**Product brief: four-string PV combiner box**

**Who and why**
- Installers of small rooftop arrays need one wall box that joins four solar strings into a single DC output and protects them.
- The array floats: neither pole is earthed.

**Volume**
- 20,000 a year.

**Electrical duty**
- Array voltage up to 500 V DC.
- Each string up to 11 A continuous, all four at once.
- One switch isolates both output poles under load.
- A single 30 kA surge (8/20 µs) on either pole. A worn surge element must disconnect itself and show it.

**Connections**
- String leads arrive with standard 4 mm PV plugs. Plus leads end in the 8 mm barrel half, minus leads in the 4 mm pin half.
- Two output cables and one earth cable, 5 to 7.5 mm outside diameter.
- All entries face down.

**Size and mass**
- At most 320 mm wide and 320 mm high, panel connectors included.
- At most 125 mm from the wall with the cover off, controls in any position.
- Under 2.5 kg without cover, so that one person can hold it up while fixing it.

**Environment and safety**
- Shaded outdoor wall, -20 to 40 °C. IP65 with the cover closed.
- Cover off, a 12 mm test finger reaches nothing live.
- Plastics around live metal must be self-extinguishing.

**Service**
- Fuse links are a standard size that any wholesaler stocks.
- Fuses and surge elements change without tools. Opening a fuse takes under 30 N.

**Outside this job**
- The cover, its door and gaskets. Provide fixing points and a sealing rim for them.

**Our shop**
- An electrical equipment maker with moulding, presswork, machining, sheet metal, wire forming, plating and assembly, and regular suppliers of castings, extrusions, rubber, electronics, cable and switchgear.

The designer's answer:

**What four floating strings ask for**

Four strings at 11 A give 44 A. If one string faults, the other three can push 33 A back into it, so each string needs its own fuse. Neither pole is earthed, so a fault can sit on either one, and I fuse both: eight links. With a factor of 1.4 on 11 A I need 15.4 A. A 16 A link would do in cool air, but in the warm box it can fall to 10.2 A. So I take 20 A links, 10 x 38 mm, made for PV. They keep at least 16 A there, and loaded to four fifths they carry 12.8 A each, 51 A in all. Such links melt at 1.45 times their rating, 29 A, so the 33 A of a fault still opens them.

For the switch, 44 A x 1.25 is 55 A, which leads to a two-pole 63 A, 500 V DC breaker. DC has no current zero, so its arc needs magnets and a splitter chute, and its trip needs calibrating. I buy it as a finished unit.

**One row of twelve**

I could put everything on one circuit board. To match the 10 mm² wire that I want for 44 A, a track in 0.07 mm copper would be about 143 mm wide, and every clip would still need its own touch guard. Modular devices on a 35 mm rail solve both. Eight fuse poles, two breaker poles and two surge poles at 18 mm pitch make 216 mm.

Two shorter rows would make a narrower box. But 320 mm less 36 mm of connector and 6 mm of wall leaves 278 mm. Rows 90 and 81 mm high, with 26 mm above each for jumpers, leave 55 mm for all the lower wiring. A single row alone has 69 mm there. So it is one row, on a 248 mm rail.

Plus fuses stand left of the breaker and minus fuses right of it. The jumpers then chain inwards on each side, carrying 13, 26, 38 and 51 A. They are 10 mm² PTFE throughout. The surge poles stand at the far right and connect to the array side of the breaker, so they still guard the array when it is off.

The base is PC-ABS V0 with 3 mm walls. Its shell has about 0.14 m² of wall, near 0.5 kg. In 1.2 mm steel that would be 1.3 kg and would take the box past 2.5 kg; it would also need earthing. The side walls are 60 mm deep and the top and bottom walls rise to 80 mm. A 1.6 mm tongue round the rim takes the cover's gasket, and four posts at 252 x 151 mm take its screws.

**A fuse that opens with one finger**

A pull-out drawer leaves a loose part in the installer's hand. I hinge the carrier instead. It swings out 90 degrees on 3 mm trunnions, and the link then draws out endwise past a sprung pawl. A guard on the carrier covers the upper clip while it is open.

The clips are 0.91 mm copper with jaws 9.4 mm apart for 10.3 mm caps. Copper relaxes when warm, so a stainless wire spring behind each pair supplies the pressure, about 15 N. At a friction of 0.3 each cap drags 2 x 15 x 0.3 = 9 N. Taken by levers to the handle, 33 mm from the hinge, both caps need about 10 N. The catch that keeps the carrier shut adds some 4 N, so opening should take about 14 N.

In each fuse and surge terminal an M5 screw bears on the contact's tail and draws a hardened steel cage forward round the wire. The clamping force stays in metal; the plastic guides the cage and takes the push of the driver.

**A varistor that takes itself off the line**

Each pole has a 34 x 34 mm varistor to earth, in a plug-in cartridge. Soldering the varistors into the base would be simpler, but then a worn one costs the whole surge base and needs tools.

A bronze leaf is soldered to the varistor's pad with low-melting solder. A coil spring pushes a nylon shutter against the leaf with about 6 N. When a worn varistor heats up, the solder lets go, the shutter lifts the leaf, travels 16 mm and covers the pad by 10 mm all round. The green flag on the same moulding leaves the window. Epoxy covers the rest of the varistor's face. An off-centre rib on the cartridge's back stops it going in upside down.

**Eleven holes in the bottom wall**

Eight PV connectors at 26 mm and three glands at about 27 mm would make a row of some 290 mm, and the entries would set the width of the box. I put the connectors in two rows, 24 and 56 mm from the back, in depth that the devices need anyway. The plus connectors hold pins and the minus ones sleeves, to suit the plugs. PG9 glands take cables of 4 to 8 mm.

**How the pieces are made**

- The base is injection moulded, its walls with 1 degree of draft and its posts cored from behind. The eleven entries lie across the mould's pull, so they are drilled in a jig.
- Shells, lids, carriers, cartridges and connector bodies are moulded in PA6 V0. The device housings open to one side, and slides form their cross holes.
- Rail latches are moulded in V0 PBT. Acetal would slide better on nylon, but it burns.
- Caps for the wall screws are moulded in EPDM rubber.
- Clips, sockets, blades and leaves are stamped from strip, which asks for one gauge per piece and proper bend radii. Cages are wrapped from steel strip, tapped and case-hardened.
- Contacts are cold-headed brass with a rolled groove.
- The rail is roll-formed with its slots already punched.
- Bought in: breaker, links, varistors, glands, louvre bands, O-rings, rivets, screws, labels, cable, and the crimp pins and sleeves of the leads.

**Order of assembly**

Each fuse shell receives its latch, labelled carrier and terminals from its open side, then the lid and four rivets. The surge base is built round its earth bridge. The base first gets its four rubber caps, which the installer lifts out to drive the wall screws and then presses back. Next I fit the rear connectors, then the glands, then the front connectors, so that each nut can be reached. The contacts click in already crimped to their leads. The loaded rail slides down over the leads' pins and back into its seats, and two screws hold it. Jumpers and cartridges come last.

**Check against the brief**

- Width: met, 282 mm at the rim. Height: met, 281 mm with connectors.
- Depth: met. A fuse carrier swinging open reaches 110 mm from the wall, and the breaker's bar 101 mm.
- Mass: estimated at 1.9 kg, to be weighed.
- 500 V: met by rating for the breaker (500 V, so with no margin), the links (1000 V) and the varistors (650 V). The fuse holder's insulation distances are sized for just this voltage and must still pass a voltage test.
- 11 A a string: met by the sum for the links, where the panels allow a 20 A fuse, and still to be tested. The box warms up. I estimate 35 W of loss at 51 A, so 26 W at 44 A. Over 0.15 m² of front and sides, at 6 W/m²K, the air inside rises about 29 K, to 69 °C on a 40 °C day. Such links commonly keep 80 to 85% of their current at 70 °C. Loaded to four fifths, 16 A links would fall to 10.2 to 10.9 A; my 20 A links carry 12.8 to 13.6 A. Breaker and jumpers may need derating there: before release I need their makers' figures for 69 °C, and whichever falls below 44 A must be a size larger. Panels that allow only a smaller fuse need smaller links, and such a string can't count on 11 A; the instructions must say so.
- Isolation under load: met by the breaker's rating. Its 63 A is not the box's rating: the last jumpers are good for about 54 A before any derating, against the strings' 44 A.
- 30 kA surge: the varistor is rated 40 kA; the whole path is to be tested.
- Self-disconnection: to be tested. The arc is squeezed in a narrow slot under the shutter, and only a type test can show that it breaks.
- Test finger: to be tested, above all with carriers open. Wire mouths are 10 x 8.8 mm and the connector mouths under 10 mm. The sleeve of each string lead ends 1 mm inside its wire mouth; one 3 mm shorter would leave 2 mm of bare pin showing. To fit there, its wall is only 0.3 mm.
- IP65: to be tested with the cover. The wall screws pierce the back of the base, so a rubber cap, 0.2 mm tight, closes the ring round each.
- Cold to -20 °C: not shown yet. The breaker's maker has to confirm it, and the latches, catches and seals need a cold test.
- Plugs, cables and downward entries: met. Bores of 8.1 mm take the 8 mm barrels, sleeves of 4.15 mm the 4 mm pins, and glands for 4 to 8 mm the cables of 5 to 7.5 mm.
- Self-extinguishing plastics: not yet met in full. The moulded housings, the potting epoxy, the cartridges' clear windows, the labels and the glands are V0 grades, and the leads' heat-shrink sleeves are graded VW-1. The rail latches that I mould are V0 PBT, because acetal burns; its slide on nylon has to be tried. The breaker's own two latches are still acetal, and I have to ask its maker for them in a V0 plastic.
- Standard links: met. Opening force: about 14 N by estimate, to be tested.
- No tools: met for the fuses, to be tested for the cartridges. A cartridge may need some 50 N, and its grip ribs stand only 0.4 mm proud, so I want hand trials. If fingers slip, the ribs must stand higher.
- 20,000 a year: the processes chosen suit it, but that means 160,000 fuse holders, and the mould cavities and machine hours for them are still to be worked out.

One weakness remains. Nothing stops a user from opening a fuse under load, and the arc could burn the hand. Even with the breaker off, three strings can feed a faulty fourth through its fuses. A label on each carrier's handle says to switch off, check with a clamp meter that no string carries current, and unplug the strings first. The instructions must say the same. The hazard stays open: I have to ask the buyer whether a warning is enough, and if it isn't, the carriers need a lock that keeps them shut until the strings are unplugged.

The model that follows lacks the V0 latches on the breaker, and that holds up its release.

design.py (build123d, millimetres) builds the pieces and their assembly, and ends with product, the parts list, where each made piece names the folder of its shop programs. Its other words: bodies: what moves as one, the first standing still; joins: how the copies of a body hold; joints: a tree, each at 0 in the pose drawn; stops: copies that meet at the end of a range; followers: pushed along until they touch; springs: their two ends; order: each copy with the way it comes from, and how far; show: about six seconds of the product at work; stands: false if it is held, hung or bolted down; mounted: what a wall, door or bench holds; bends: pressed aside as the other moves; limbs: a latch, tab or flap that bends as part of its piece; yearly: how many are made in a year; spec: the ratings, loads, sizes and flows of such a product; tools: tool points with their payload; harnesses: wires and cables with their ends, holds and runs, cut to length. Part 1 of 2:

FILE: design.py
"""Four-string PV combiner box, 500 V DC, on the wall with its cover off."""
from math import cos, radians, sin, tan

from build123d import *


CUT = Mode.SUBTRACT
DRAFT = 0.5

# Base: x to the right, y up the wall, z out from its back
BOX_W, BOX_H, BOX_R, BOX_WALL, BOX_DRAFT = 280, 242, 11, 3, 1
SIDE_DEPTH, END_DEPTH = 60, 80  # rim of the side walls, and of the raised top and bottom walls
RISE_FROM, RISE_TO = 125, 93
TONGUE_T, TONGUE_H = 1.6, 3
POST_X, POST_Y, POST_STEP, POST_TOP, POST_RIB = 126, 75.5, 60, 82, 53
WALL_SLOT_X, WALL_SLOT_Y, RING_D, RING_TOP = 95, 76, 24, 11
BOSS_Y, BOSS_D, LOW_BOSS_TOP, HIGH_BOSS_X, HIGH_BOSS_TOP = 96, 7.8, 13, 110.5, 38
ANGLE_X, ANGLE_Y, ANGLE_LEG, ANGLE_TOP = 120.5, 102.5, 11.5, 15
WALL_CLIP_TOP = 30
EJECTOR_MARKS = [(47.5, 110), (47.5, -110), (47.5, 38), (128, 38), (128, -38), (130, 111), (130, -111), (110, -96)]

# Rail: EN 60715, 35 x 7.5
RAIL_L, RAIL_W, RAIL_H, RAIL_TROUGH = 248, 35, 7.5, 27
RAIL_T = 1
RAIL_SLOT, RAIL_SLOT_PITCH, RAIL_SLOTS = (15, 5.3), 25, 10
RAIL_Y, RAIL_BACK, RAIL_SCREW_X, RAIL_SCREW_L = -10.5, 15, 117.5, 13
RAIL_FACE = RAIL_BACK + RAIL_H

# Modules, DIN 43880: x up from the rail's middle, y out from its face, z along it from the pole's middle
PITCH, HALF, SIDE, WALL, NOSE = 18, 8.95, 1.8, 1.5, 22.5
ROOM = HALF - SIDE
FOOT, RECESS, HOOK, LIP_SLOT = 5.4, 17.65, 15.5, 1.2  # foot for EN 60715
LATCH_T, LATCH_TIP, LATCH_TRAVEL, LATCH_LUG, LUG_T = 2.5, 15.8, 2.5, -22.4, 2
LATCH_BACK = -LIP_SLOT - LATCH_T - 0.25
SPRING_D, SPRING_WIRE, SPRING_L, TROUGH_W = 4, 0.5, 15, 7
RIVET_D, RIVET_SINK, RIVET_EDGE, RIVET_Y, RIVET_BOSS = 2.5, 0.6, 3.2, 8.3, 6.2
TAIL_Y, TAIL_W, CLIP_T, CLAMPED = 21, 7.5, 0.91, 2.8  # contact tail, and the wire behind it
WIRE_Y = TAIL_Y - CLIP_T - CLAMPED / 2
CAGE_T, CAGE_R, CAGE_L, CAGE_W, CAGE_H = 1.9, 1, 10, 9, 7.6  # opens from 0.6 to 6.6
SCREW_D, SCREW_L = 5, 12
POCKET, MOUTH, MOUTH_W, BARRIER = (11.6, 37), (13.1, 21.9), 10, 7.6  # terminal pocket, wire entry and inner wall

# Fuse holder for IEC 60269-6 links 10 x 38
HOLDER_END, HOLDER_SHOULDER, HOLDER_FRONT, HANDLE_FRONT = 39, 40, 57, 60.2
HOLDER_SCREW, HOLDER_HOLE, HOLDER_LATCH = 31, 6.2, 44.5
HOLDER_RIVET, NAIL_NOTCH = (22.7, 36.6), HOLDER_FRONT - 1.8
SPIGOT_D, SPIGOT_L = 4.4, 10  # the lid's sleeves round the rivets
CHAMBER, SKIRT_T, SKIRTS = NOSE - 1.1, 0.8, {1: 3.2, -1: 5.8}  # the lid's skirts behind the seam, at the nose's upper and lower end
LINK_D, LINK_L, LINK_CAP, LINK_X, LINK_Y = 10.3, 38, 10, -20.1, 46.5
SLEEVE_X, BORE, BORE_TILT = 6, (11.7, 10.55), 6  # the carrier's sleeve between the link's caps
PAWL_X, PAWL_Y, PAWL_T, PAWL_W = LINK_X + 38.5, LINK_Y + LINK_D / 2 + 0.25, 1.6, 7.4  # its sprung stop over the upper cap
PAWL_STOP = (18.5, 20.1)  # rib behind the handle that keeps the pawl from overbending
PIVOT, TRUNNION_D, SWING = (-10, 54), 3, 90
LABEL_X, LABEL, LABEL_T = 15.7, (13, 16), 0.25  # warning on the carrier's handle
CATCH_R, CATCH_T, CATCH_W, CATCH_BITE, CATCH_ROOT = 22.2, 1.3, 9, 0.7, -48  # spring finger that keeps the carrier shut
STUD_R, STUD_D, STUD_ANGLE = 24.1, 3, -70  # the studs that it clicks behind
GUARD_FACE, GUARD_T, GUARD_KNEE, GUARD_WIDE, GUARD_TIP, GUARD_TIP_W = PIVOT[0] + 0.5, 2, 33.8, 31.7, 26, 6  # the carrier's finger guard
SILL = PIVOT[0] - (HOLDER_FRONT - PIVOT[1]) - 0.35  # lower edge of the carrier's opening
CLIP_X, CLIP_L, CLIP_R, CLIP_GAP, BACKING_D = 16.5, 5, 0.9, 9.4, 1.8
FLARE, FLARE_L, WING_X, WING_Y = 1, 1.6, -CLIP_L / 2 - 0.5, (40, 47)  # lead-ins of the jaws
BACKING_R, BACKING_Z = CLIP_R + CLIP_T + BACKING_D / 2, CLIP_GAP / 2 + CLIP_T + BACKING_D / 2
BACKING_LEG = [(BACKING_Z + 0.05, TAIL_Y - CLIP_T - BACKING_D / 2), (BACKING_Z - 0.1, LINK_Y - 2.5)]

# Breaker
BREAKER_END, BREAKER_SHOULDER, BREAKER_FRONT, BREAKER_SCREW, BREAKER_HOLE, BREAKER_LATCH = 40.5, 44, 66, 33.5, 7.7, 48
TOGGLE, DRUM_R, DRUM_W, LEVER, THROW = (3.5, 62), 7.5, 6.5, 14, 70
FLAG_X, BREAKER_SEAT = -11.5, BREAKER_SHOULDER - 8.5

# Surge protector
SURGE_END, SURGE_SHOULDER, SURGE_SCREW, SURGE_HOLE, SURGE_LATCH = 45, 42, 35, 8, 48
SURGE_DROP = 4.8  # its terminals lie so much deeper than the fuse holder's
SURGE_RIVET, WELL = (26.2, 37.8), 18
KEY_X, KEY_Y = (1, 2.8), 12  # off-centre rib on the cartridge's back
SURGE_RIM = (PITCH - SIDE) / 2
CARTRIDGE_EDGE, CARTRIDGE_FRONT, GRIP_RIBS, GRIP_TOP = 64.6, 66.4, (56, 59, 62), NOSE + 0.4
WINDOW_X, WINDOW_Y, WINDOW, WINDOW_T = 15, 64.1, (4.4, 9), 1
BLADE_X, BLADE_T, BLADE_TIP, BLADE_NECK, BLADE_HEAD, BLADE_TOP = 13.2, 1.21, 9, 4.5, 13, 24.2
SOCKET_T, EARTH_X, EARTH_W, EARTH_L = 0.91, -19.5, 5.6, PITCH + TAIL_W
VARISTOR, VARISTOR_T, VARISTOR_Y, TAB_T = 34, 5, 43, 0.8
BED, BED_WALL, DECK = (25.4, 60.6), 1, -1  # the varistor's resin bed, and the level of its solder pad
PAD_X, LEAF_T, LEAF_W, LEAF_Z, LEAF_ROOT = (-10.8, -5.8), 0.38, 8, 1, 19.8  # solder pad and leaf of the disconnector
FLAG_Y, FLAG_T, FLAG_TRAVEL, SHUTTER_Z = 61.8, 1.2, 16, DECK + 0.15
TRIP_L, TRIP_WIRE, TRIP_Y = 20, 0.45, 56.9  # the flag's spring
SNAP_Y, SNAP_W, SNAP_T, SNAP_BARB, SNAP_CATCH, SNAP_TIP = (22.5, 48), 5, 0.9, 0.45, 2.3, 0.8  # hooks of the cartridge's lid
BLADE_FACE, SHUTTER_TOP, FLAG_LUG = BLADE_X - BLADE_T / 2, SHUTTER_Z + FLAG_T, NOSE - WALL - 0.1 - TRIP_L

# Entries in the bottom wall: z outward from its outer face
PLUS_X, MINUS_X, ROWS, GLAND_X, GLAND_ROW = (-80, -54), (20.5, 46.5), (24, 56), (-31.5, -4, 77), 40
STEM_D, STEM_PITCH, STEM_L, STEM_HOLE, NUT_AF, NUT_T = 12, 1.5, 13, 12.3, 16, 5
WASHER_D, WASHER_T, FLANGE, PV_W, PV_T = 18.4, 1, (0.8, 3), 18.8, 9
MALE_L, FEMALE_SHOULDER = 36, 12
BARREL_D, BARREL_L, O_RING_Z = 8, 22.5, 13.6  # PV female of the 4 mm solar connector
CRIMP_END, CRIMP_D, CRIMP_BORE, COLLAR_D, COLLAR, SHANK_D, GROOVE_D = -7, 5, 3.5, 6.6, (1, 3), 5.2, 4.2
PIN_CATCH, SLEEVE_CATCH = 8, 15.5  # the bodies' shoulders, behind which the retainers spring open
RETAINER_D, RETAINER_L, RETAINER_T, RETAINER_GAP, NECK_D = 6.2, 2.3, 0.6, 2.8, 5.5
PIN_D, PIN_TIP, SLEEVE_TIP, SLEEVE_BORE, SLEEVE_DEPTH = 4, 24, 31, 4.15, 10
BARREL_TIP, BARREL_BORE, GUIDE_BORE, GUIDE_L = FEMALE_SHOULDER + BARREL_L, 6.54, 4.3, 3.3
BAND_D, BAND_L, BAND_T, BAND_WAIST, BAND_Z, LOUVRES = 4.5, 6, 0.12, 3.7, 24.5, 10
GLAND_D, GLAND_PITCH, GLAND_L, GLAND_HOLE, GLAND_AF, LOCKNUT_AF = 15.2, 1.41, 12.5, 15.5, 19, 22  # PG9


def outline(*points, mode=Mode.ADD):
    anticlockwise = sum(a[0] * b[1] - a[1] * b[0] for a, b in zip(points, points[1:] + points[:1])) > 0
    Polygon(*(points if anticlockwise else points[::-1]), align=None, mode=mode)


def rect(x0, x1, y0, y1, mode=Mode.ADD):
    outline((x0, y0), (x1, y0), (x1, y1), (x0, y1), mode=mode)


def both_ends(x0, x1, y0, y1, mode=Mode.ADD):
    for s in (1, -1):
        rect(s * x0, s * x1, y0, y1, mode)


def mirrored(*points):
    return [(s * x, y) for x, y in points for s in (1, -1)]


def symmetric(half):
    """A line of points, led in by its mirror image."""
    return [(-x, y) for x, y in half[::-1]] + half


def level(z):
    return Plane.XY.offset(z)


def front(y):
    """The plane that faces out of a module at depth y."""
    return Plane((0, y, 0), x_dir=(1, 0, 0), z_dir=(0, 1, 0))


def drafted(sketch, amount, taper=DRAFT, both=False, mode=Mode.ADD):
    """A sketch extruded so that it narrows away from its plane."""
    solids = []
    for face in sketch.sketch.faces():
        for way in [face.normal_at() * a for a in (amount, -amount)[:1 + both]]:
            solid = Solid.extrude(face, way)
            sides = [side for side in solid.faces() if abs(side.normal_at().dot(way)) < 1e-6]
            solids.append(solid.draft(sides, Plane(face.center(), z_dir=way), taper) if taper else solid)
    add(solids, mode=mode)
    if part := sketch.builder_parent:  # the sketch is used up
        part.pending_faces, part.pending_face_planes = [], []


def pins(plane, points, d, height, mode=Mode.ADD, taper=DRAFT):
    """Round bosses or holes that narrow away from the plane."""
    with BuildSketch(plane) as circles:
        with Locations(points):
            Circle(d / 2)
    drafted(circles, height, taper=taper, mode=mode)


def turned(points, mode=Mode.ADD):
    """An outline of (radius, z) revolved about z."""
    with BuildSketch(Plane.XZ) as section:
        outline(*points)
    revolve(section.sketch, Axis.Z, mode=mode)


def bent_strip(plane, path, thickness, radius, width):
    """Strip bent along a centre line, its width even about the plane."""
    with BuildSketch(plane) as section:
        with BuildLine():
            FilletPolyline(path, radius=radius + thickness / 2)
        trace(line_width=thickness)
    extrude(section.sketch, width / 2, both=True)


def hexagon(across_flats, z0, z1, taper=0):
    with BuildSketch(level(z0)) as flats:
        RegularPolygon(across_flats / 2, 6, major_radius=False)
    drafted(flats, z1 - z0, taper=taper)
    r, c = 0.48 * across_flats, 0.12 * across_flats
    turned([(0, z0), (r + c, z0), (r + c, z1 - c / 2), (r, z1), (0, z1)], Mode.INTERSECT)


def pan_screw(d, length, head_d, head_h, tip_d, tip_l):
    with BuildPart() as screw:
        turned([(0, -length), (tip_d / 2, -length), (d / 2, tip_l - length), (d / 2, 0), (head_d / 2, 0), (head_d / 2, head_h), (0, head_h)])
        fillet(screw.edges().sort_by(Axis.Z)[-1], 0.55 * head_h)
        for size in ((d, 1.2), (1.2, d)):  # cross recess
            with Locations((0, 0, head_h)):
                Box(*size, 4.4, mode=CUT)
    return screw.part


# ---- Base and rail

def above_rim(lift=0):
    """All that lies in front of the rim, which sweeps up along the top and bottom walls."""
    with BuildPart(mode=Mode.PRIVATE) as space:
        with BuildSketch(Plane.XZ):
            with BuildLine():
                foot, crest = (RISE_FROM, SIDE_DEPTH + lift), (RISE_TO, END_DEPTH + lift)
                middle = (Vector(foot) + Vector(crest)) / 2
                TangentArc(foot, middle, tangent=(-1, 0))
                TangentArc(crest, middle, tangent=(1, 0))
                Polyline(crest, (0, crest[1]), (0, BOX_W), (BOX_W, BOX_W), (BOX_W, foot[1]), foot)
            make_face()
            mirror(about=Plane.YZ)
        extrude(amount=BOX_H, both=True)
    return space.part


def make_base(drilled=True):
    floor, inner_x = level(BOX_WALL), BOX_W / 2 - BOX_WALL
    posts = mirrored((POST_X, POST_Y), (POST_X, -POST_Y))
    wall_slots = mirrored((WALL_SLOT_X, WALL_SLOT_Y), (WALL_SLOT_X, -WALL_SLOT_Y))
    with BuildPart() as base:
        for inset, lift in ((0, 0), (BOX_WALL - TONGUE_T, TONGUE_H)):  # wall, then the tongue for the cover's gasket
            with BuildSketch() as sketch:
                RectangleRounded(BOX_W - 2 * inset, BOX_H - 2 * inset, BOX_R - inset)
            drafted(sketch, END_DEPTH + 2 * TONGUE_H, taper=-BOX_DRAFT)
            add(above_rim(lift), mode=CUT)
        fillet(base.faces().sort_by(Axis.Z)[0].edges(), BOX_WALL)
        inset = BOX_WALL * (1 - tan(radians(BOX_DRAFT)))
        with BuildSketch(floor) as sketch:
            RectangleRounded(BOX_W - 2 * inset, BOX_H - 2 * inset, BOX_R - inset)
        drafted(sketch, END_DEPTH + TONGUE_H, taper=-BOX_DRAFT, mode=CUT)
        fillet(base.faces().filter_by(Plane.XY).sort_by(Axis.Z)[1].edges(), 0.8)
        # cover posts, tied to the side walls
        pins(floor, posts, 12, POST_STEP - BOX_WALL)
        pins(level(POST_STEP), posts, 9, POST_TOP - POST_STEP)
        with BuildSketch(floor) as sketch:
            for y in (POST_Y, -POST_Y):
                both_ends(POST_X, inner_x + 2, y - 1.3, y + 1.3)
        drafted(sketch, POST_RIB - BOX_WALL)
        pins(level(POST_TOP), posts, 3.4, POST_STEP - POST_TOP, CUT)
        pins(Plane.XY, posts, 7.6, POST_STEP - 2.5, CUT)  # cored from behind
        # rings for the sealing caps of the wall screws, round knock-out slots
        pins(floor, wall_slots, RING_D, RING_TOP - BOX_WALL)
        pins(level(RING_TOP), wall_slots, RING_D - 3.4, BOX_WALL - RING_TOP, CUT)
        with BuildSketch(floor):
            with Locations(wall_slots):
                SlotOverall(11.5, 5.4)
                SlotOverall(9.5, 3.4, mode=CUT)
        extrude(amount=-2, mode=CUT)
        # spare bosses and wall clips for terminal bars
        for points, top in ((mirrored((WALL_SLOT_X, BOSS_Y), (WALL_SLOT_X, -BOSS_Y)), LOW_BOSS_TOP), (mirrored((HIGH_BOSS_X, BOSS_Y)), HIGH_BOSS_TOP)):
            pins(floor, points, BOSS_D, top - BOX_WALL)
            pins(level(top), points, 2.5, -10, CUT)
        pins(Plane.XY, points, 4.2, HIGH_BOSS_TOP - 12, CUT)  # cored from behind
        with BuildSketch(level(WALL_CLIP_TOP)) as sketch:
            both_ends(inner_x - 3.6, inner_x - 2, 85, 94.5)
            both_ends(inner_x - 3.6, inner_x + 1.5, 85, 86.6)
            both_ends(inner_x - 2, inner_x + 1.5, 97.6, 99.2)
        drafted(sketch, BOX_WALL - WALL_CLIP_TOP, taper=-DRAFT)
        # corner angles
        for plane, width, mode in ((floor, 5.2, Mode.ADD), (Plane.XY, 2, CUT)):  # cored from behind
            with BuildSketch(plane.offset(ANGLE_TOP - BOX_WALL)) as sketch:
                corner = (ANGLE_X, ANGLE_Y)
                SlotCenterPoint((ANGLE_X + ANGLE_LEG / 2, ANGLE_Y), corner, width)
                SlotCenterPoint((ANGLE_X, ANGLE_Y + ANGLE_LEG / 2), corner, width)
                mirror(about=Plane.YZ)
                mirror(about=Plane.XZ)
            drafted(sketch, BOX_WALL - ANGLE_TOP, taper=-DRAFT, mode=mode)
        # rail seats: a frame round each end, a screw boss and a bearer
        with BuildSketch(level(RAIL_FACE)) as sketch:
            both_ends(6 * PITCH + 1, RAIL_L / 2 + 2.8, RAIL_Y - 19.8, RAIL_Y + 19.8)
            both_ends(6 * PITCH, RAIL_L / 2 + 0.6, RAIL_Y - 17.9, RAIL_Y + 17.9, CUT)
        drafted(sketch, BOX_WALL - RAIL_FACE, taper=-DRAFT)
        with BuildSketch(floor) as sketch:
            with Locations((0, RAIL_Y)), GridLocations(RAIL_SCREW_X, 0, 3, 1):
                Rectangle(1.8, RAIL_W + 2)
        drafted(sketch, RAIL_BACK - BOX_WALL)
        pins(floor, mirrored((RAIL_SCREW_X, RAIL_Y)), 9, RAIL_BACK - BOX_WALL)
        pins(level(RAIL_BACK), mirrored((RAIL_SCREW_X, RAIL_Y)), 3.4, -RAIL_SCREW_L, CUT)
        pins(floor, mirrored(*EJECTOR_MARKS), 10.5, -0.2, CUT, 0)
        for places, d in ((PLUS + MINUS, STEM_HOLE), (GLANDS, GLAND_HOLE)) if drilled else ():
            with Locations(places):
                Cylinder(d / 2, 3 * BOX_WALL, mode=CUT)
    return base.part


def make_wall_cap():
    """Closes the ring round a wall screw: 0.2 tight, hollow over the screw's head, with a lip to lift it by."""
    r, lip = RING_D / 2 - 1.6, RING_D / 2 + 0.5
    with BuildPart() as cap:
        turned([(0, 0), (r - 1.6, 0), (r - 1.6, -3.5), (r - 0.4, -3.5), (r, -2.7), (r, 0), (lip, 0), (lip, 1.5), (0, 1.5)])
    return cap.part


RAIL_HALF = [((RAIL_TROUGH - RAIL_T) / 2, RAIL_T / 2), ((RAIL_TROUGH - RAIL_T) / 2, RAIL_H - RAIL_T / 2), (RAIL_W / 2, RAIL_H - RAIL_T / 2)]
RAIL_STRIP = (Plane.YZ, symmetric(RAIL_HALF), RAIL_T, RAIL_T, RAIL_L)


def make_rail():
    with BuildPart() as rail:
        bent_strip(*RAIL_STRIP)
        with BuildSketch():
            with GridLocations(RAIL_SLOT_PITCH, 0, RAIL_SLOTS, 1):
                SlotOverall(*RAIL_SLOT)
        extrude(amount=RAIL_T, mode=CUT)
    return rail.part


# ---- What the modules share

def foot(end):
    """The back of a module, with the rail's recess and the fixed hook."""
    return [(-end, -FOOT), (-RECESS, -FOOT), (-RECESS, 0), (RECESS, 0), (RECESS, -LIP_SLOT), (HOOK, -LIP_SLOT),
            (HOOK, 3 - FOOT), (HOOK + 3, -FOOT), (end, -FOOT)]


def slab(points, z0, z1):
    """A module's outline, drafted from z0 to z1."""
    with BuildPart(mode=Mode.PRIVATE) as body:
        with BuildSketch(level(z0)) as sketch:
            outline(*points)
        drafted(sketch, z1 - z0, taper=DRAFT if abs(z1 - z0) > 3 else 0)
    return body.part


def back_room(end, screw, drop=0):
    """Sketch: the hollow between the foot and the terminal pockets."""
    both_ends(0, screw - BARRIER, 5.7, POCKET[0])
    rect(-RECESS - 1, screw - BARRIER, WALL, 5.7)
    rect(RECESS + WALL, end - WALL, WALL - FOOT, POCKET[0] - drop - WALL)


def terminal_pockets(screw, drop=0):
    """Sketch: the cages' pockets, and the slits for the contact tails."""
    with Locations((0, -drop)):
        both_ends(screw - CAGE_L / 2 - 0.3, screw + CAGE_L / 2 + 0.3, *POCKET)
        both_ends(screw - CAGE_L, screw, TAIL_Y - CLIP_T - 0.3, TAIL_Y + 0.3)


def latch_channel(end):
    """Sketch: the latch's guide, and the pocket of its spring."""
    rect(-end - 1, 1 - RECESS, LATCH_BACK, 0.25 - LIP_SLOT)
    rect(LATCH_LUG - SPRING_L - 0.1, LATCH_LUG + LUG_T + 0.1, -2, 4.2)


def latch_backing(end, rim, mode):
    """The wall behind the latch: the shell gives half of it up to the lid, so that both sides carry it."""
    past = 0.5 if mode == CUT else 0
    with BuildSketch(level(rim)) as wall:
        rect(-end - past, past - RECESS, -FOOT - past, LATCH_BACK + past)
    drafted(wall, (0 if mode == CUT else 0.2) - rim, mode=mode)


def cage_guides(screw, wall_z, drop=0):
    """From a side wall: ribs that keep each cage from turning, and a ledge under the screw's head that takes the driver's push."""
    inward, head = 1 if wall_z < 0 else -1, TAIL_Y + SCREW_L - drop
    with BuildSketch(level(wall_z)) as ribs:
        for x in (screw - 3.4, screw + 3.4):
            both_ends(x - 0.6, x + 0.6, POCKET[0] - drop + 1.5, head - 1)
    extrude(ribs.sketch, inward * (abs(wall_z) - CAGE_W / 2 - CAGE_T - 0.2))
    with BuildSketch(level(wall_z)) as ledges:
        both_ends(screw - 4.1, screw + 4.1, head - 2, head - 0.2)
    drafted(ledges, inward * (abs(wall_z) - SCREW_D / 2 - 0.5))


def wire_entries(end, screw, rim, ways, mode, drop=0):
    """The notches in a shell's ends, or the lid's tongues that close them to a mouth."""
    play, past = (0, 1) if mode == CUT else (0.1, -0.1)
    with BuildSketch(level(rim)) as mouths:
        for s in ways:
            rect(s * (screw + CAGE_L / 2 + 0.3 - past), s * (end + past), MOUTH[0] - drop + play, MOUTH[1] - drop - play)
    drafted(mouths, (-MOUTH_W if mode == CUT else MOUTH_W) / 2 - rim, mode=mode)


def rivet_holes(points, face, other):
    """Holes between two faces, sunk for the rivet's rim at the first."""
    pins(level(other), points, RIVET_D + 0.1 + abs(face - other) * tan(radians(2 * DRAFT)), face - other, CUT)
    pins(level(face), points, 4.2, RIVET_SINK if face < 0 else -RIVET_SINK, CUT, 0)


def spring_trough(floor, lug, length, height):
    """A slider's lug, with two cheeks that keep the spring on it."""
    back = lug - LUG_T if length > 0 else lug + LUG_T
    with BuildSketch(floor.offset(height)) as trough:
        rect(back, lug + length, -TROUGH_W / 2, TROUGH_W / 2)
        rect(lug, lug + 2 * length, -2.3, 2.3, CUT)
    drafted(trough, -height, taper=-DRAFT)


def make_latch(reach=HOLDER_LATCH):
    back = -LIP_SLOT - LATCH_T
    with BuildPart() as latch:
        with BuildSketch(front(back)) as plate:
            rect(-reach, -LATCH_TIP, -5.75, 5.75)
            fillet(plate.vertices().group_by(Axis.X)[0], 2.5)
            rect(-35, -LATCH_TIP, 0.15 - ROOM, ROOM - 0.15)
            rect(1.5 - reach, 3.3 - reach, -2.5, 2.5, CUT)  # eye for a screwdriver
        extrude(amount=LATCH_T)
        chamfer(latch.edges().group_by(Axis.X)[-1].sort_by(Axis.Y)[0], 2)  # rides over the rail's lip
        spring_trough(front(-LIP_SLOT), LATCH_LUG, LATCH_TRAVEL - SPRING_L, 4.8)
    return latch.part


def make_surge_latch():
    return make_latch(SURGE_LATCH)


def make_coil_spring(wire=SPRING_WIRE, length=SPRING_L):
    with BuildPart() as spring:
        with BuildSketch():
            Circle(SPRING_D / 2)
            Circle(SPRING_D / 2 - wire, mode=CUT)
        extrude(amount=length)
    return spring.part


def make_trip_spring():
    return make_coil_spring(TRIP_WIRE, TRIP_L)


CAGE_SIDE, CAGE_FLOOR = (CAGE_W + CAGE_T) / 2, WIRE_Y - (CLAMPED + CAGE_T) / 2
CAGE_LAP = CAGE_FLOOR + CAGE_H + CAGE_T
CAGE_TOP = CAGE_LAP + CAGE_T + 0.05
CAGE_STRIP = (Plane.ZY, [(CAGE_W / 2 - CAGE_R, CAGE_LAP), (-CAGE_SIDE, CAGE_LAP), (-CAGE_SIDE, CAGE_FLOOR), (CAGE_SIDE, CAGE_FLOOR),
                         (CAGE_SIDE, CAGE_TOP), (-CAGE_SIDE, CAGE_TOP)], CAGE_T, CAGE_R, CAGE_L)


def make_cage():
    with BuildPart() as cage:
        bent_strip(*CAGE_STRIP)
        pins(front(TAIL_Y), [(0, 0)], SCREW_D, SCREW_L, CUT, 0)  # M5 through both laps, 3.8 long in hardened steel
    return cage.part


def make_rivet(half=HALF):
    r, z = RIVET_D / 2, half - RIVET_SINK
    with BuildPart() as rivet:
        turned([(r - 0.3, -z - 0.3), (1.9, -z - 0.3), (1.9, -z), (r, -z), (r, z), (1.9, z), (1.9, z + 0.3), (r - 0.3, z + 0.3)])  # as set; it goes in with one end straight
    return rivet.part


# ---- Fuse holder

HOLDER_OUTLINE = foot(HOLDER_END) + [
    (HOLDER_END, HOLDER_SHOULDER - 1), (HOLDER_END - 1, HOLDER_SHOULDER), (NOSE, HOLDER_SHOULDER), (NOSE, HOLDER_FRONT), (3 - NOSE, HOLDER_FRONT),
    (-NOSE, HOLDER_FRONT - 1.5), (-NOSE, HOLDER_SHOULDER), (1 - HOLDER_END, HOLDER_SHOULDER), (-HOLDER_END, HOLDER_SHOULDER - 1)]
HOLDER_RIVETS = mirrored((HOLDER_END - RIVET_EDGE, RIVET_Y), HOLDER_RIVET)


def about_pivot(radius, angle):
    return PIVOT[0] + radius * cos(radians(angle)), PIVOT[1] + radius * sin(radians(angle))


def holder_screw_holes():
    with BuildPart(mode=Mode.PRIVATE) as holes:
        pins(front(POCKET[1] - 0.5), mirrored((HOLDER_SCREW, 0)), HOLDER_HOLE, 60, taper=0)
    return holes.part


def holder_side(wall_z):
    """What shell and lid both have: cage guides, the trunnion's hole, the catch's stud, grooves for the backing springs, and the guard's stop."""
    inward, wall = 1 if wall_z < 0 else -1, level(wall_z)
    cage_guides(HOLDER_SCREW, wall_z)
    pins(wall, [PIVOT], TRUNNION_D + 0.3, -inward * SIDE, CUT, 0)
    pins(wall, [about_pivot(STUD_R, STUD_ANGLE)], STUD_D, inward * (ROOM - GUARD_TIP_W / 2 - 0.3))
    with BuildSketch(wall) as grooves:
        both_ends(CLIP_X - 1.1, CLIP_X + 1.1, BACKING_LEG[0][1], LINK_Y - 1.5)
    extrude(grooves.sketch, -inward * 0.85, mode=CUT)
    with BuildSketch(wall) as lug:
        rect(10.5, 15, PIVOT[1] + GUARD_FACE - PIVOT[0], HOLDER_FRONT - 0.2)
    extrude(lug.sketch, inward * 1.4)


def make_fuse_shell():
    clip0, clip1, seat = CLIP_X - CLIP_L / 2 - 0.2, CLIP_X + CLIP_L / 2 + 0.2, TAIL_Y - CLIP_T - 0.1
    with BuildPart() as shell:
        add(slab(HOLDER_OUTLINE, ROOM, -HALF))
        with BuildSketch(level(ROOM)) as sketch:
            back_room(HOLDER_END, HOLDER_SCREW)
            rect(RIVET_EDGE - HOLDER_END, 0, 5.7, POCKET[0] - WALL)
            both_ends(0, HOLDER_SCREW - BARRIER, *POCKET)
            outline((-CHAMBER, POCKET[1]), (CHAMBER, POCKET[1]), (CHAMBER, NAIL_NOTCH - 2), (CHAMBER + 0.4, NAIL_NOTCH), (NOSE + 1, NAIL_NOTCH),
                    (NOSE + 1, HOLDER_FRONT + 1), (SILL, HOLDER_FRONT + 1), (SILL, HOLDER_FRONT - WALL), (-19.3, HOLDER_FRONT - WALL), (-CHAMBER, 54.6))
            for x0, x1 in ((clip0 - WALL, CLIP_X - 1.25), (CLIP_X + 1.25, clip1 + WALL)):  # clip seats, parted for the backing spring
                both_ends(x0, x1, seat - WALL, seat, CUT)
            both_ends(clip0 - WALL, clip0, seat, seat + 3.5, CUT)
            both_ends(clip1, clip1 + WALL, TAIL_Y + 0.4, seat + 5, CUT)
            with Locations(HOLDER_RIVETS):
                Circle(RIVET_BOSS / 2, mode=CUT)
            terminal_pockets(HOLDER_SCREW)
            latch_channel(HOLDER_END)
        drafted(sketch, -2 * ROOM, mode=CUT)
        holder_side(-ROOM)
        latch_backing(HOLDER_END, ROOM, CUT)
        wire_entries(HOLDER_END, HOLDER_SCREW, ROOM, (1, -1), CUT)
        add(holder_screw_holes(), mode=CUT)
        pins(level(ROOM), HOLDER_RIVETS, SPIGOT_D + 0.2, -SPIGOT_L - 0.2, CUT)
        for s, depth in SKIRTS.items():  # gaps in the bosses, where the skirts join the spigots
            with BuildSketch(level(ROOM)) as sketch:
                rect(s * CLIP_X, s * CHAMBER, HOLDER_RIVET[1] + 0.4, LINK_Y)
            drafted(sketch, -depth - 0.2, mode=CUT)
        rivet_holes(HOLDER_RIVETS, -HALF, ROOM)
    return shell.part


def make_fuse_lid():
    with BuildPart() as lid:
        add(slab(HOLDER_OUTLINE, ROOM, HALF))
        chamfer(lid.faces().sort_by(Axis.Z)[-1].edges(), 0.3)
        holder_side(ROOM)
        latch_backing(HOLDER_END, ROOM, Mode.ADD)
        wire_entries(HOLDER_END, HOLDER_SCREW, ROOM, (1, -1), Mode.ADD)
        pins(level(ROOM), HOLDER_RIVETS, SPIGOT_D, -SPIGOT_L)
        x, y0, y1 = CHAMBER - 0.1, HOLDER_RIVET[1] + 0.6, NAIL_NOTCH - 0.7
        for s, depth in SKIRTS.items():
            with BuildSketch(level(ROOM)) as sketch:
                outline((s * x, y0), (s * x, y1), (s * (x - SKIRT_T / 2), y1), (s * (x - SKIRT_T), y1 - 1.5), (s * (x - SKIRT_T), y0))
            drafted(sketch, -depth)
        rivet_holes(HOLDER_RIVETS, HALF, ROOM - SPIGOT_L)
    return lid.part


def link_bore():
    """Oval, and slanted so that it runs out under the pawl's barb."""
    with BuildPart(mode=Mode.PRIVATE) as bore:
        with BuildSketch(Plane(Pos(0, LINK_Y - 0.2) * Rot(0, 0, -BORE_TILT) * Plane.YZ.offset(-7.5).location)) as sketch:
            SlotOverall(*BORE)
        drafted(sketch, 60, taper=-DRAFT)
    return bore.part


def make_fuse_carrier():
    face, spine, back, cheek = HOLDER_FRONT, LINK_Y + LINK_D / 2 + 0.6, LINK_Y - 7.6, ROOM - 0.2
    with BuildPart() as carrier:
        with BuildSketch() as sketch:  # spine, and the floor that the link stands on
            rect(LINK_X - 1.1, PIVOT[0], spine, spine + 1.8)
            rect(LINK_X - 1.1, LINK_X, LINK_Y - 3, spine)
        for width in (-3.5, cheek - SKIRTS[-1]):
            drafted(sketch, width)
        with BuildSketch() as sketch:  # face, pawl's stop, hub and sleeve
            rect(PIVOT[0], PAWL_STOP[1], face - 2, face)
            rect(5, PAWL_STOP[1], face, face + 1)
            with Locations(PIVOT):
                Circle(face - PIVOT[1])
            rect(-NOSE, 0, 0, spine, CUT)
            outline((-SLEEVE_X, back), (3.5, back), (SLEEVE_X, back + 3.2), (SLEEVE_X, PAWL_Y + PAWL_T), (-SLEEVE_X, PAWL_Y + PAWL_T))
            both_ends(SLEEVE_X - 1.6, SLEEVE_X, spine, face - 1)
            # the guard, which covers the upper clip and meets the stop lugs when open
            outline((-4.3, back), (-SLEEVE_X, back + 1.5), (GUARD_FACE - GUARD_T, GUARD_KNEE + 0.7), (GUARD_FACE - GUARD_T, GUARD_WIDE),
                    (GUARD_FACE, GUARD_WIDE), (GUARD_FACE, GUARD_KNEE))
        drafted(sketch, cheek, both=True)
        with BuildSketch() as sketch:  # its tongue passes between the jaws
            rect(GUARD_FACE - GUARD_T, GUARD_FACE, GUARD_TIP, GUARD_WIDE + 1)
        drafted(sketch, GUARD_TIP_W / 2, both=True)
        with BuildSketch() as sketch:  # spring finger, with a steep face that holds and a shallow one that leads in
            inner, crest = CATCH_R - CATCH_T, STUD_R - STUD_D / 2 + CATCH_BITE
            root = [(inner, 0), (inner - 2, 0), (inner - 1.2, 11), (CATCH_R, 6), (CATCH_R, 0)]
            barb = [(CATCH_R, 1), (crest, 3.2), (CATCH_R + 0.2, 10), (inner + 0.4, 10), (inner, 1)]
            outline(*(about_pivot(r, CATCH_ROOT + a) for r, a in root), *(about_pivot(r, STUD_ANGLE - a) for r, a in barb))
        drafted(sketch, CATCH_W / 2, both=True)
        with BuildSketch() as sketch:  # pawl: the link clicks in past it, and a pull of about 17 N draws it again
            rect(SLEEVE_X - 1, PAWL_X + 2.7, PAWL_Y, PAWL_Y + PAWL_T)
            with Locations((PAWL_X, PAWL_Y)):
                outline((0, 0), (1, -1.6), (1.2, -1.6), (2.7, 0))
        drafted(sketch, PAWL_W / 2, both=True)
        with BuildSketch() as sketch:  # handle
            outline((5, face + 0.05), (NOSE + 0.4, face + 0.05), (NOSE + 0.4, HANDLE_FRONT), (8.5, HANDLE_FRONT), (6.5, face + 1.2), (5, face + 1.2))
        drafted(sketch, HALF - 0.1, both=True)
        with BuildSketch() as sketch:  # cored behind the handle
            rect(9.5, PAWL_STOP[0], face - 3, face + 0.6)
        drafted(sketch, HALF, both=True, taper=-DRAFT, mode=CUT)
        pins(level(0.3 - HALF), [PIVOT], TRUNNION_D, 2 * HALF - 0.6, taper=0)
        add(link_bore(), mode=CUT)
    return carrier.part


def make_fuse_link():
    r = LINK_D / 2
    with BuildPart() as link:
        turned([(0, 0), (r, 0), (r, LINK_CAP), (r - 0.15, LINK_CAP), (r - 0.15, LINK_L - LINK_CAP), (r, LINK_L - LINK_CAP), (r, LINK_L), (0, LINK_L)])
        chamfer([link.edges().sort_by(Axis.Z)[k] for k in (0, -1)], 0.5)
    return link.part


def make_warning_label():
    with BuildPart() as label:
        with BuildSketch():
            Rectangle(*LABEL)
        extrude(amount=LABEL_T)
    return label.part


JAW_Z = (CLIP_GAP + CLIP_T) / 2
JAW = [(JAW_Z, TAIL_Y - CLIP_T / 2), (JAW_Z, LINK_Y + FLARE_L), (JAW_Z + FLARE, LINK_Y + 2 * FLARE_L)]
CLIP_STRIP = (Plane.XY.rotated((0, 90, 0)), symmetric(JAW), CLIP_T, CLIP_R, CLIP_L)
CLIP_TAIL = HOLDER_SCREW + CAGE_L / 2 - CLIP_X


def wing_strip(s):
    """A flare on the jaw's edge leads in the lower cap, which swings in from the side."""
    path = [(0, s * JAW_Z), (WING_X, s * JAW_Z), (WING_X - FLARE_L, s * (JAW_Z + FLARE))]
    return front(sum(WING_Y) / 2), path, CLIP_T, CLIP_R, WING_Y[1] - WING_Y[0]


def make_fuse_clip():
    with BuildPart() as clip:
        bent_strip(*CLIP_STRIP)
        for s in (1, -1):
            bent_strip(*wing_strip(s))
        with BuildSketch(front(TAIL_Y)):
            rect(0, CLIP_TAIL, -TAIL_W / 2, TAIL_W / 2)
        extrude(amount=-CLIP_T)
    return clip.part


def make_backing_spring():
    with BuildPart() as spring:
        with BuildLine(Plane.ZY):
            path = FilletPolyline(symmetric(BACKING_LEG), radius=BACKING_R)
        with BuildSketch(path ^ 0):
            Circle(BACKING_D / 2)
        sweep()
    return spring.part


# ---- Breaker, a bought unit: z from the seam between its poles

POLES = (-PITCH / 2, PITCH / 2)


def breaker_flags(length, height):
    """Sketch: an arrowhead on each pole."""
    for z in POLES:
        outline((FLAG_X - height / 2, z + length / 2), (FLAG_X + height / 2, z + length / 2), (FLAG_X, z - length / 2))


def make_breaker_case():
    half = PITCH / 2 + HALF
    shoulder = [(BREAKER_END, BREAKER_SHOULDER), (NOSE, BREAKER_SHOULDER), (NOSE, BREAKER_FRONT)]
    with BuildPart() as case:
        with BuildSketch() as side:
            outline(*foot(BREAKER_END), *shoulder, *[(-x, y) for x, y in shoulder[::-1]])
            with Locations(TOGGLE):
                Circle(DRUM_R + 1.5)
        extrude(amount=half, both=True)
        with BuildSketch():  # seam
            add(side.sketch)
            offset(amount=-0.3, kind=Kind.INTERSECTION, mode=CUT)
        extrude(amount=0.15, both=True, mode=CUT)
        with BuildSketch(*map(level, POLES)):  # wells beside the drums
            rect(TOGGLE[0] - 8.3, TOGGLE[0] + 8.3, BREAKER_FRONT - 1, BREAKER_FRONT + 9)
            with Locations(TOGGLE):
                Circle(DRUM_R - 0.2, mode=CUT)
        extrude(amount=7.5, both=True, mode=CUT)
        with BuildSketch(*map(level, POLES)):  # drum seats, with the stops of the throw
            with Locations(TOGGLE):
                Circle(DRUM_R + 0.1)
                outline((0, 0), (-10, -10), (10, -10))
        extrude(amount=DRUM_W / 2 + 0.15, both=True, mode=CUT)
        screws = mirrored(*[(BREAKER_SCREW, z) for z in POLES])
        pins(front(BREAKER_SHOULDER), screws, BREAKER_HOLE, BREAKER_SEAT - BREAKER_SHOULDER, CUT, 0)
        pins(front(BREAKER_SEAT), screws, SCREW_D, -SCREW_L, CUT, 0)
        with BuildSketch(*map(level, POLES)):
            both_ends(BREAKER_SCREW - CAGE_L / 2, BREAKER_END, *MOUTH)
        extrude(amount=MOUTH_W / 2, both=True, mode=CUT)
        for size, depth in (((14, 9), 0.3), ((6, 3.4), 1.5)):
            with BuildSketch(front(BREAKER_FRONT)):
                breaker_flags(*size)
            extrude(amount=-depth, mode=CUT)
        with BuildSketch(*map(level, POLES)):
            rect(-BREAKER_END, -RECESS, -LIP_SLOT - LATCH_T, -LIP_SLOT)
        extrude(amount=4.75, both=True, mode=CUT)
    return case.part


def make_breaker_toggle():
    """About its pivot, the lever along y."""
    with BuildPart() as toggle:
        with BuildSketch():
            Circle(DRUM_R)
            rect(-2, 2, 0, DRUM_R + 1)
            lug = 9.5 * tan(radians(45 - THROW / 2))
            outline((0, 0), (-lug, -9.5), (lug, -9.5))
        extrude(amount=DRUM_W / 2, both=True)
        with BuildSketch(front(DRUM_R + 0.1)):
            RectangleRounded(4.6, 14.5, 1.2)
        extrude(amount=LEVER - DRUM_R - 2.1)
    return toggle.part


def make_breaker_bar():
    with BuildPart() as bar:
        with BuildSketch():
            with Locations((0, LEVER)):
                RectangleRounded(5.6, 4, 1.2)
        extrude(amount=PITCH - 0.6, both=True)
    return bar.part


def make_breaker_flag():
    with BuildPart() as flag:
        with BuildSketch(front(BREAKER_FRONT - 1.5)):
            outline((FLAG_X - 1.7, 3), (FLAG_X + 1.7, 3), (FLAG_X, -3))
        extrude(amount=1)
    return flag.part


def make_breaker_latch():
    with BuildPart() as latch:
        with BuildSketch(front(-LIP_SLOT - LATCH_T)) as plate:
            rect(-BREAKER_LATCH, -HOOK, -4.75, 4.75)
            fillet(plate.vertices().group_by(Axis.X)[0], 1.5)
            rect(1.8 - BREAKER_LATCH, -BREAKER_END, -3, 3, CUT)
        extrude(amount=LATCH_T)
        chamfer(latch.edges().group_by(Axis.X)[-1].sort_by(Axis.Y)[0], 2)
    return latch.part


# ---- Surge protector

def surge_outline(shoulder=SURGE_SHOULDER):
    tower = [(SURGE_END, SURGE_SHOULDER - 4), (SURGE_END - 4 + SURGE_SHOULDER - shoulder, shoulder), (NOSE + 0.25, shoulder), (NOSE + 0.25, WELL)]
    x0, x1, y = KEY_X[0] - 0.25, KEY_X[1] + 0.25, KEY_Y - 0.25
    return foot(SURGE_END) + tower + [(x1, WELL), (x1, y), (x0, y), (x0, WELL)] + [(-x, y) for x, y in tower[::-1]]


SURGE_RIVETS = [(SURGE_END - RIVET_EDGE, RIVET_EDGE - FOOT), (RIVET_EDGE - SURGE_END, RIVET_EDGE), *mirrored(SURGE_RIVET)]


def surge_front_cuts(ways):
    """What is sunk into a surge shell from the front: screw wells, blade slots and the shoulders' bevels."""
    with BuildPart(mode=Mode.PRIVATE) as cuts:
        screws = [(s * SURGE_SCREW, 0) for s in ways]
        pins(front(POCKET[1] - SURGE_DROP - 0.5), screws, SURGE_HOLE, 11, taper=-DRAFT)
        with BuildSketch(front(SURGE_SHOULDER - 1)):
            with Locations(screws):
                Circle(5.2)
            rect(SURGE_SCREW, SURGE_END, -2.3, 2.3)
        extrude(amount=60)
        with BuildSketch(front(WELL - WALL - 0.5)):
            both_ends(BLADE_X - 0.75, BLADE_X + 0.75, -TAIL_W / 2 - 0.15, TAIL_W / 2 + 0.15)
        extrude(amount=80)
        with BuildSketch(Plane.ZY):
            outline((SURGE_RIM, SURGE_SHOULDER - 1), (SURGE_RIM, 100), (SURGE_RIM - 1.2, 100), (SURGE_RIM - 1.2, SURGE_SHOULDER + 0.5))
        extrude(amount=SURGE_END, both=True)
    return cuts.part


def socket_guides(wall_z):
    with BuildSketch(level(wall_z)) as ribs:
        both_ends(BLADE_X - 7, BLADE_X + 0.2, 8.4, 9.6)
    height = abs(wall_z) - TAIL_W / 2 - 0.15
    drafted(ribs, height if wall_z < 0 else -height)


def surge_shell(ways):
    """One pole of the base, with terminals at these ends; the pole with the earth terminal has the latch."""
    with BuildPart() as shell:
        add(slab(surge_outline(), SURGE_RIM, -HALF))
        chamfer(shell.faces().sort_by(Axis.Z)[0].edges().filter_by_position(Axis.Y, POCKET[1], SURGE_SHOULDER), 1)
        with BuildSketch(level(SURGE_RIM)) as sketch:
            back_room(SURGE_END, SURGE_SCREW, SURGE_DROP)
            barrier, seat, roof = SURGE_SCREW - BARRIER, EARTH_Y - 0.3, SURGE_SHOULDER - 3
            both_ends(0, barrier, POCKET[0], WELL - WALL)
            both_ends(NOSE + 1.6, barrier, POCKET[0], SURGE_RIVET[1] - 2.8)
            both_ends(SURGE_END - 3.3, SURGE_END - WALL, MOUTH[1] - SURGE_DROP + WALL, roof - WALL)
            both_ends(SURGE_SCREW - CAGE_L / 2, SURGE_SCREW + CAGE_L / 2, POCKET[1] - SURGE_DROP + 3, roof)
            rect(KEY_X[0] - WALL, KEY_X[1] + WALL, KEY_Y - WALL, WELL, CUT)
            both_ends(EARTH_W / 2 - EARTH_X + 0.3, barrier, seat - 1.8, seat, CUT)  # seat and backing rib of each socket
            both_ends(BLADE_X + 1.7, BLADE_X + 3.1, 8, 13, CUT)
            both_ends(BLADE_X - 2.6, BLADE_X - 0.8, 0, SOCKET_LOOP - SOCKET_T / 2 - 0.2, CUT)  # takes the push of plugging in
            terminal_pockets(SURGE_SCREW, SURGE_DROP)
            if -1 in ways:
                latch_channel(SURGE_END)
            else:
                rect(WALL - SURGE_END, -RECESS - WALL, WALL - FOOT, 5)
                rect(-RECESS - WALL, -RECESS, WALL, 5)
            with Locations(SURGE_RIVETS[:2]):
                Circle(RIVET_BOSS / 2, mode=CUT)
        drafted(sketch, -SURGE_RIM - ROOM, mode=CUT)
        cage_guides(SURGE_SCREW, -ROOM, SURGE_DROP)
        socket_guides(-ROOM)
        wire_entries(SURGE_END, SURGE_SCREW, SURGE_RIM, ways, CUT, SURGE_DROP)
        if -1 in ways:
            latch_backing(SURGE_END, SURGE_RIM, CUT)
        add(surge_front_cuts(ways), mode=CUT)
        rivet_holes(SURGE_RIVETS, -HALF, SURGE_RIM)
    return shell.part


def make_left_surge_shell():
    return surge_shell((1, -1))


def make_right_surge_shell():
    return mirror(surge_shell((1,)), Plane.XY)


def make_surge_partition():
    """In the left pole's coordinates."""
    with BuildPart() as partition:
        add(slab(surge_outline(SURGE_SHOULDER - 1.5), SURGE_RIM, PITCH / 2))
        cage_guides(SURGE_SCREW, SURGE_RIM, SURGE_DROP)
        socket_guides(SURGE_RIM)
        wire_entries(SURGE_END, SURGE_SCREW, SURGE_RIM, (1,), Mode.ADD, SURGE_DROP)
        mirror(about=level(PITCH / 2))
        wire_entries(SURGE_END, SURGE_SCREW, SURGE_RIM, (-1,), Mode.ADD, SURGE_DROP)
        latch_backing(SURGE_END, SURGE_RIM, Mode.ADD)
        with BuildSketch(level(SURGE_RIM)):  # guides the latch's edge
            rect(WALL - SURGE_END, -RECESS - 1, LATCH_BACK - 0.5, -LIP_SLOT - 0.5)
        extrude(amount=ROOM - SURGE_RIM)
        with BuildSketch(level(SURGE_RIM)):
            with Locations(SURGE_RIVETS):
                Circle(RIVET_D / 2 + 0.05)
            rect(EARTH_X - EARTH_W / 2 - 0.3, EARTH_X + EARTH_W / 2 + CAGE_L + 0.3, EARTH_Y - BLADE_T - 0.3, WELL)  # the earth bridge slides in along this notch
        extrude(amount=SIDE, mode=CUT)
    return partition.part


SOCKET_LOOP, SOCKET_RUN, SOCKET_LEG = 4.6, TAIL_Y - SURGE_DROP - SOCKET_T / 2, BLADE_X + (BLADE_T + SOCKET_T) / 2
EARTH_Y = SOCKET_RUN - SOCKET_T / 2
SOCKET_STRIP = (Plane.XY, [(SURGE_SCREW + CAGE_L / 2, SOCKET_RUN), (SOCKET_LEG, SOCKET_RUN), (SOCKET_LEG, SOCKET_LOOP),
                           (SOCKET_LEG - 8, SOCKET_LOOP), (BLADE_X - 0.1, 13.2), (BLADE_X - 1.3, 15.9)],
                SOCKET_T, 2 * SOCKET_T, TAIL_W)  # free shape: the blade opens it by 0.6, which gives 40 N


def make_socket():
    with BuildPart() as socket:
        bent_strip(*SOCKET_STRIP)
    return socket.part


def make_earth_strip():
    with BuildPart() as strip:
        with BuildSketch():
            Rectangle(EARTH_W, EARTH_L)
        extrude(amount=BLADE_T)
    return strip.part


def cartridge_body(z0, z1):
    with BuildPart(mode=Mode.PRIVATE) as body:
        with BuildSketch(level(z0)) as sketch:
            with BuildLine():
                sides = Polyline((NOSE, CARTRIDGE_EDGE), (NOSE, WELL), (-NOSE, WELL), (-NOSE, CARTRIDGE_EDGE))
                ThreePointArc(sides @ 0, (0, CARTRIDGE_FRONT), sides @ 1)
            make_face()
            rect(*KEY_X, KEY_Y, WELL)
            for y in GRIP_RIBS:
                both_ends(NOSE - 1, GRIP_TOP, y - 0.8, y + 0.8)
        drafted(sketch, z1 - z0, taper=DRAFT if abs(z1 - z0) > 3 else 0)
    return body.part


def window_opening():
    with BuildPart(mode=Mode.PRIVATE) as opening:
        for y, grow in ((FLAG_Y + FLAG_T - 0.5, -1), (WINDOW_Y, 0.4)):
            with BuildSketch(front(y)):
                with Locations((WINDOW_X, 0)):
                    RectangleRounded(WINDOW[0] + grow, WINDOW[1] + grow, 1)
            extrude(amount=40)
    return opening.part

def snap_windows(s):
    with BuildPart(mode=Mode.PRIVATE) as windows:
        with BuildSketch(level(SNAP_TIP - 0.1)):
            for y in SNAP_Y:
                rect(s * (NOSE - WALL - 0.5), s * 2 * NOSE, y - SNAP_W / 2 - 0.05, y + SNAP_W / 2 + 0.05)
        extrude(amount=SNAP_CATCH - SNAP_TIP + 0.15)
    return windows.part


def snap_notches():
    """The lid is open over each barb."""
    with BuildPart(mode=Mode.PRIVATE) as notches:
        with BuildSketch(level(HALF)) as sketch:
            for y in SNAP_Y:
                both_ends(NOSE - WALL - 0.15, NOSE + 1, y - SNAP_W / 2 - 0.2, y + SNAP_W / 2 + 0.2)
        drafted(sketch, SNAP_CATCH - HALF)
    return notches.part


def make_cartridge_case():
    inner = NOSE - WALL
    with BuildPart() as case:
        add(cartridge_body(ROOM, -HALF))
        with BuildSketch(level(ROOM)) as sketch:
            rect(-inner, inner, WELL + WALL, FLAG_Y + FLAG_T + 0.25)
            rect(WINDOW_X - 4, inner, BED[1], BED[1] + BED_WALL, CUT)  # shows orange once the flag has gone
        drafted(sketch, -2 * ROOM, mode=CUT)
        with BuildSketch(level(SHUTTER_Z)) as sketch:  # walls of the resin bed, which carry the shutter, with a notch for the earth tab
            rect(-inner, inner, BED[0] - BED_WALL, BED[0])
            rect(-inner, inner, BED[1], BED[1] + BED_WALL)
            rect(-BLADE_FACE - 0.15, TAB_T + 0.15 - BLADE_FACE, WELL, VARISTOR_Y, CUT)
        drafted(sketch, -ROOM - SHUTTER_Z, taper=-DRAFT)
        with BuildSketch(level(ROOM)) as sketch:
            both_ends(BLADE_X - 0.72, BLADE_X + 0.72, WELL - 1, WELL + WALL + 1)
        drafted(sketch, -ROOM - BLADE_NECK / 2, mode=CUT)
        add([window_opening(), snap_windows(1), snap_windows(-1)], mode=CUT)
    return case.part


def make_cartridge_lid():
    inner, guide = NOSE - WALL, TRIP_Y - TROUGH_W / 2 - 0.2
    with BuildPart() as lid:
        with BuildSketch(level(ROOM)) as sketch:  # snap hooks
            for y in SNAP_Y:
                both_ends(inner - 0.15 - SNAP_T, inner + SNAP_BARB, y - SNAP_W / 2, y + SNAP_W / 2)
        drafted(sketch, SNAP_TIP - ROOM)
        with BuildSketch(Plane.XZ):  # their lead-ins
            outline((inner - 0.2, SNAP_TIP), (NOSE, SNAP_TIP), (inner + SNAP_BARB, SNAP_CATCH - 0.2))
            mirror(about=Plane.YZ)
        extrude(amount=-CARTRIDGE_FRONT, mode=CUT)
        add(cartridge_body(ROOM, HALF))
        add(snap_notches(), mode=CUT)
        with BuildSketch(level(ROOM)) as sketch:  # ribs that guide the shutter and keep it down on the resin
            rect(1.5 - inner, inner - 1.5, guide - 1.2, guide)
            rect(1.5 - inner, WINDOW_X - 4.5, BED[1], BED[1] + BED_WALL)
            rect(1.5 - inner, -2, 29, 30.2)
            rect(BLADE_X, inner - 1.5, 29, 30.2)
        drafted(sketch, SHUTTER_TOP + 0.2 - ROOM)
        with BuildSketch(level(ROOM)) as sketch:  # roof of the spring's trough
            rect(FLAG_LUG - FLAG_TRAVEL, inner - 1.5, TRIP_Y - 0.6, TRIP_Y + 0.6)
        drafted(sketch, SHUTTER_TOP + SPRING_D + 0.4 - ROOM)
        with BuildSketch(level(ROOM)) as sketch:  # tongues that lock the blades
            both_ends(BLADE_X - 0.65, BLADE_X + 0.65, WELL + 0.1, WELL + WALL)
        drafted(sketch, BLADE_NECK / 2 + 0.05 - ROOM)
    return lid.part


def make_window():
    with BuildPart() as window:
        with BuildSketch():
            RectangleRounded(*WINDOW, 1)
        extrude(amount=WINDOW_T)
    return window.part


BLADE_EDGE = [(TAIL_W / 2 - 1, BLADE_TIP), (TAIL_W / 2, BLADE_TIP + 1), (TAIL_W / 2, WELL - 0.05), (BLADE_NECK / 2, WELL - 0.05),
              (BLADE_NECK / 2, WELL + WALL + 0.2), (BLADE_HEAD / 2, WELL + WALL + 0.2), (BLADE_HEAD / 2, BLADE_TOP)]


def make_blade():
    with BuildPart() as blade:
        with BuildSketch():
            outline(*symmetric(BLADE_EDGE))
        extrude(amount=BLADE_T)
    return blade.part


LEAF_FOOT, LEAF_HEEL, LEAF_FLANGE = DECK + LEAF_T / 2, PAD_X[1] + 0.25, BLADE_FACE - LEAF_T / 2
LEAF_STRIP = (Plane.XZ, [(PAD_X[0], LEAF_FOOT), (LEAF_HEEL, LEAF_FOOT), (LEAF_HEEL + LEAF_Z - LEAF_FOOT, LEAF_Z), (LEAF_FLANGE, LEAF_Z),
                         (LEAF_FLANGE, BLADE_HEAD / 2)], LEAF_T, 2 * LEAF_T, 2 * VARISTOR_Y + LEAF_W)


def leaf_plan(toe, root):
    """The leaf slants from the line blade to the pad, between these two ends."""
    y0, y1 = VARISTOR_Y - LEAF_W / 2, VARISTOR_Y + LEAF_W / 2
    return [(root, LEAF_ROOT), (root, LEAF_ROOT + LEAF_W), (10.5, LEAF_ROOT + LEAF_W), (3.5, y1), (toe, y1), (toe, y0), (-2, y0), (5, LEAF_ROOT)]


def make_disconnect_leaf():
    with BuildPart() as leaf:
        bent_strip(*LEAF_STRIP)
        with BuildSketch():
            outline(*leaf_plan(-NOSE, NOSE))
        extrude(amount=ROOM, both=True, mode=Mode.INTERSECT)
    return leaf.part
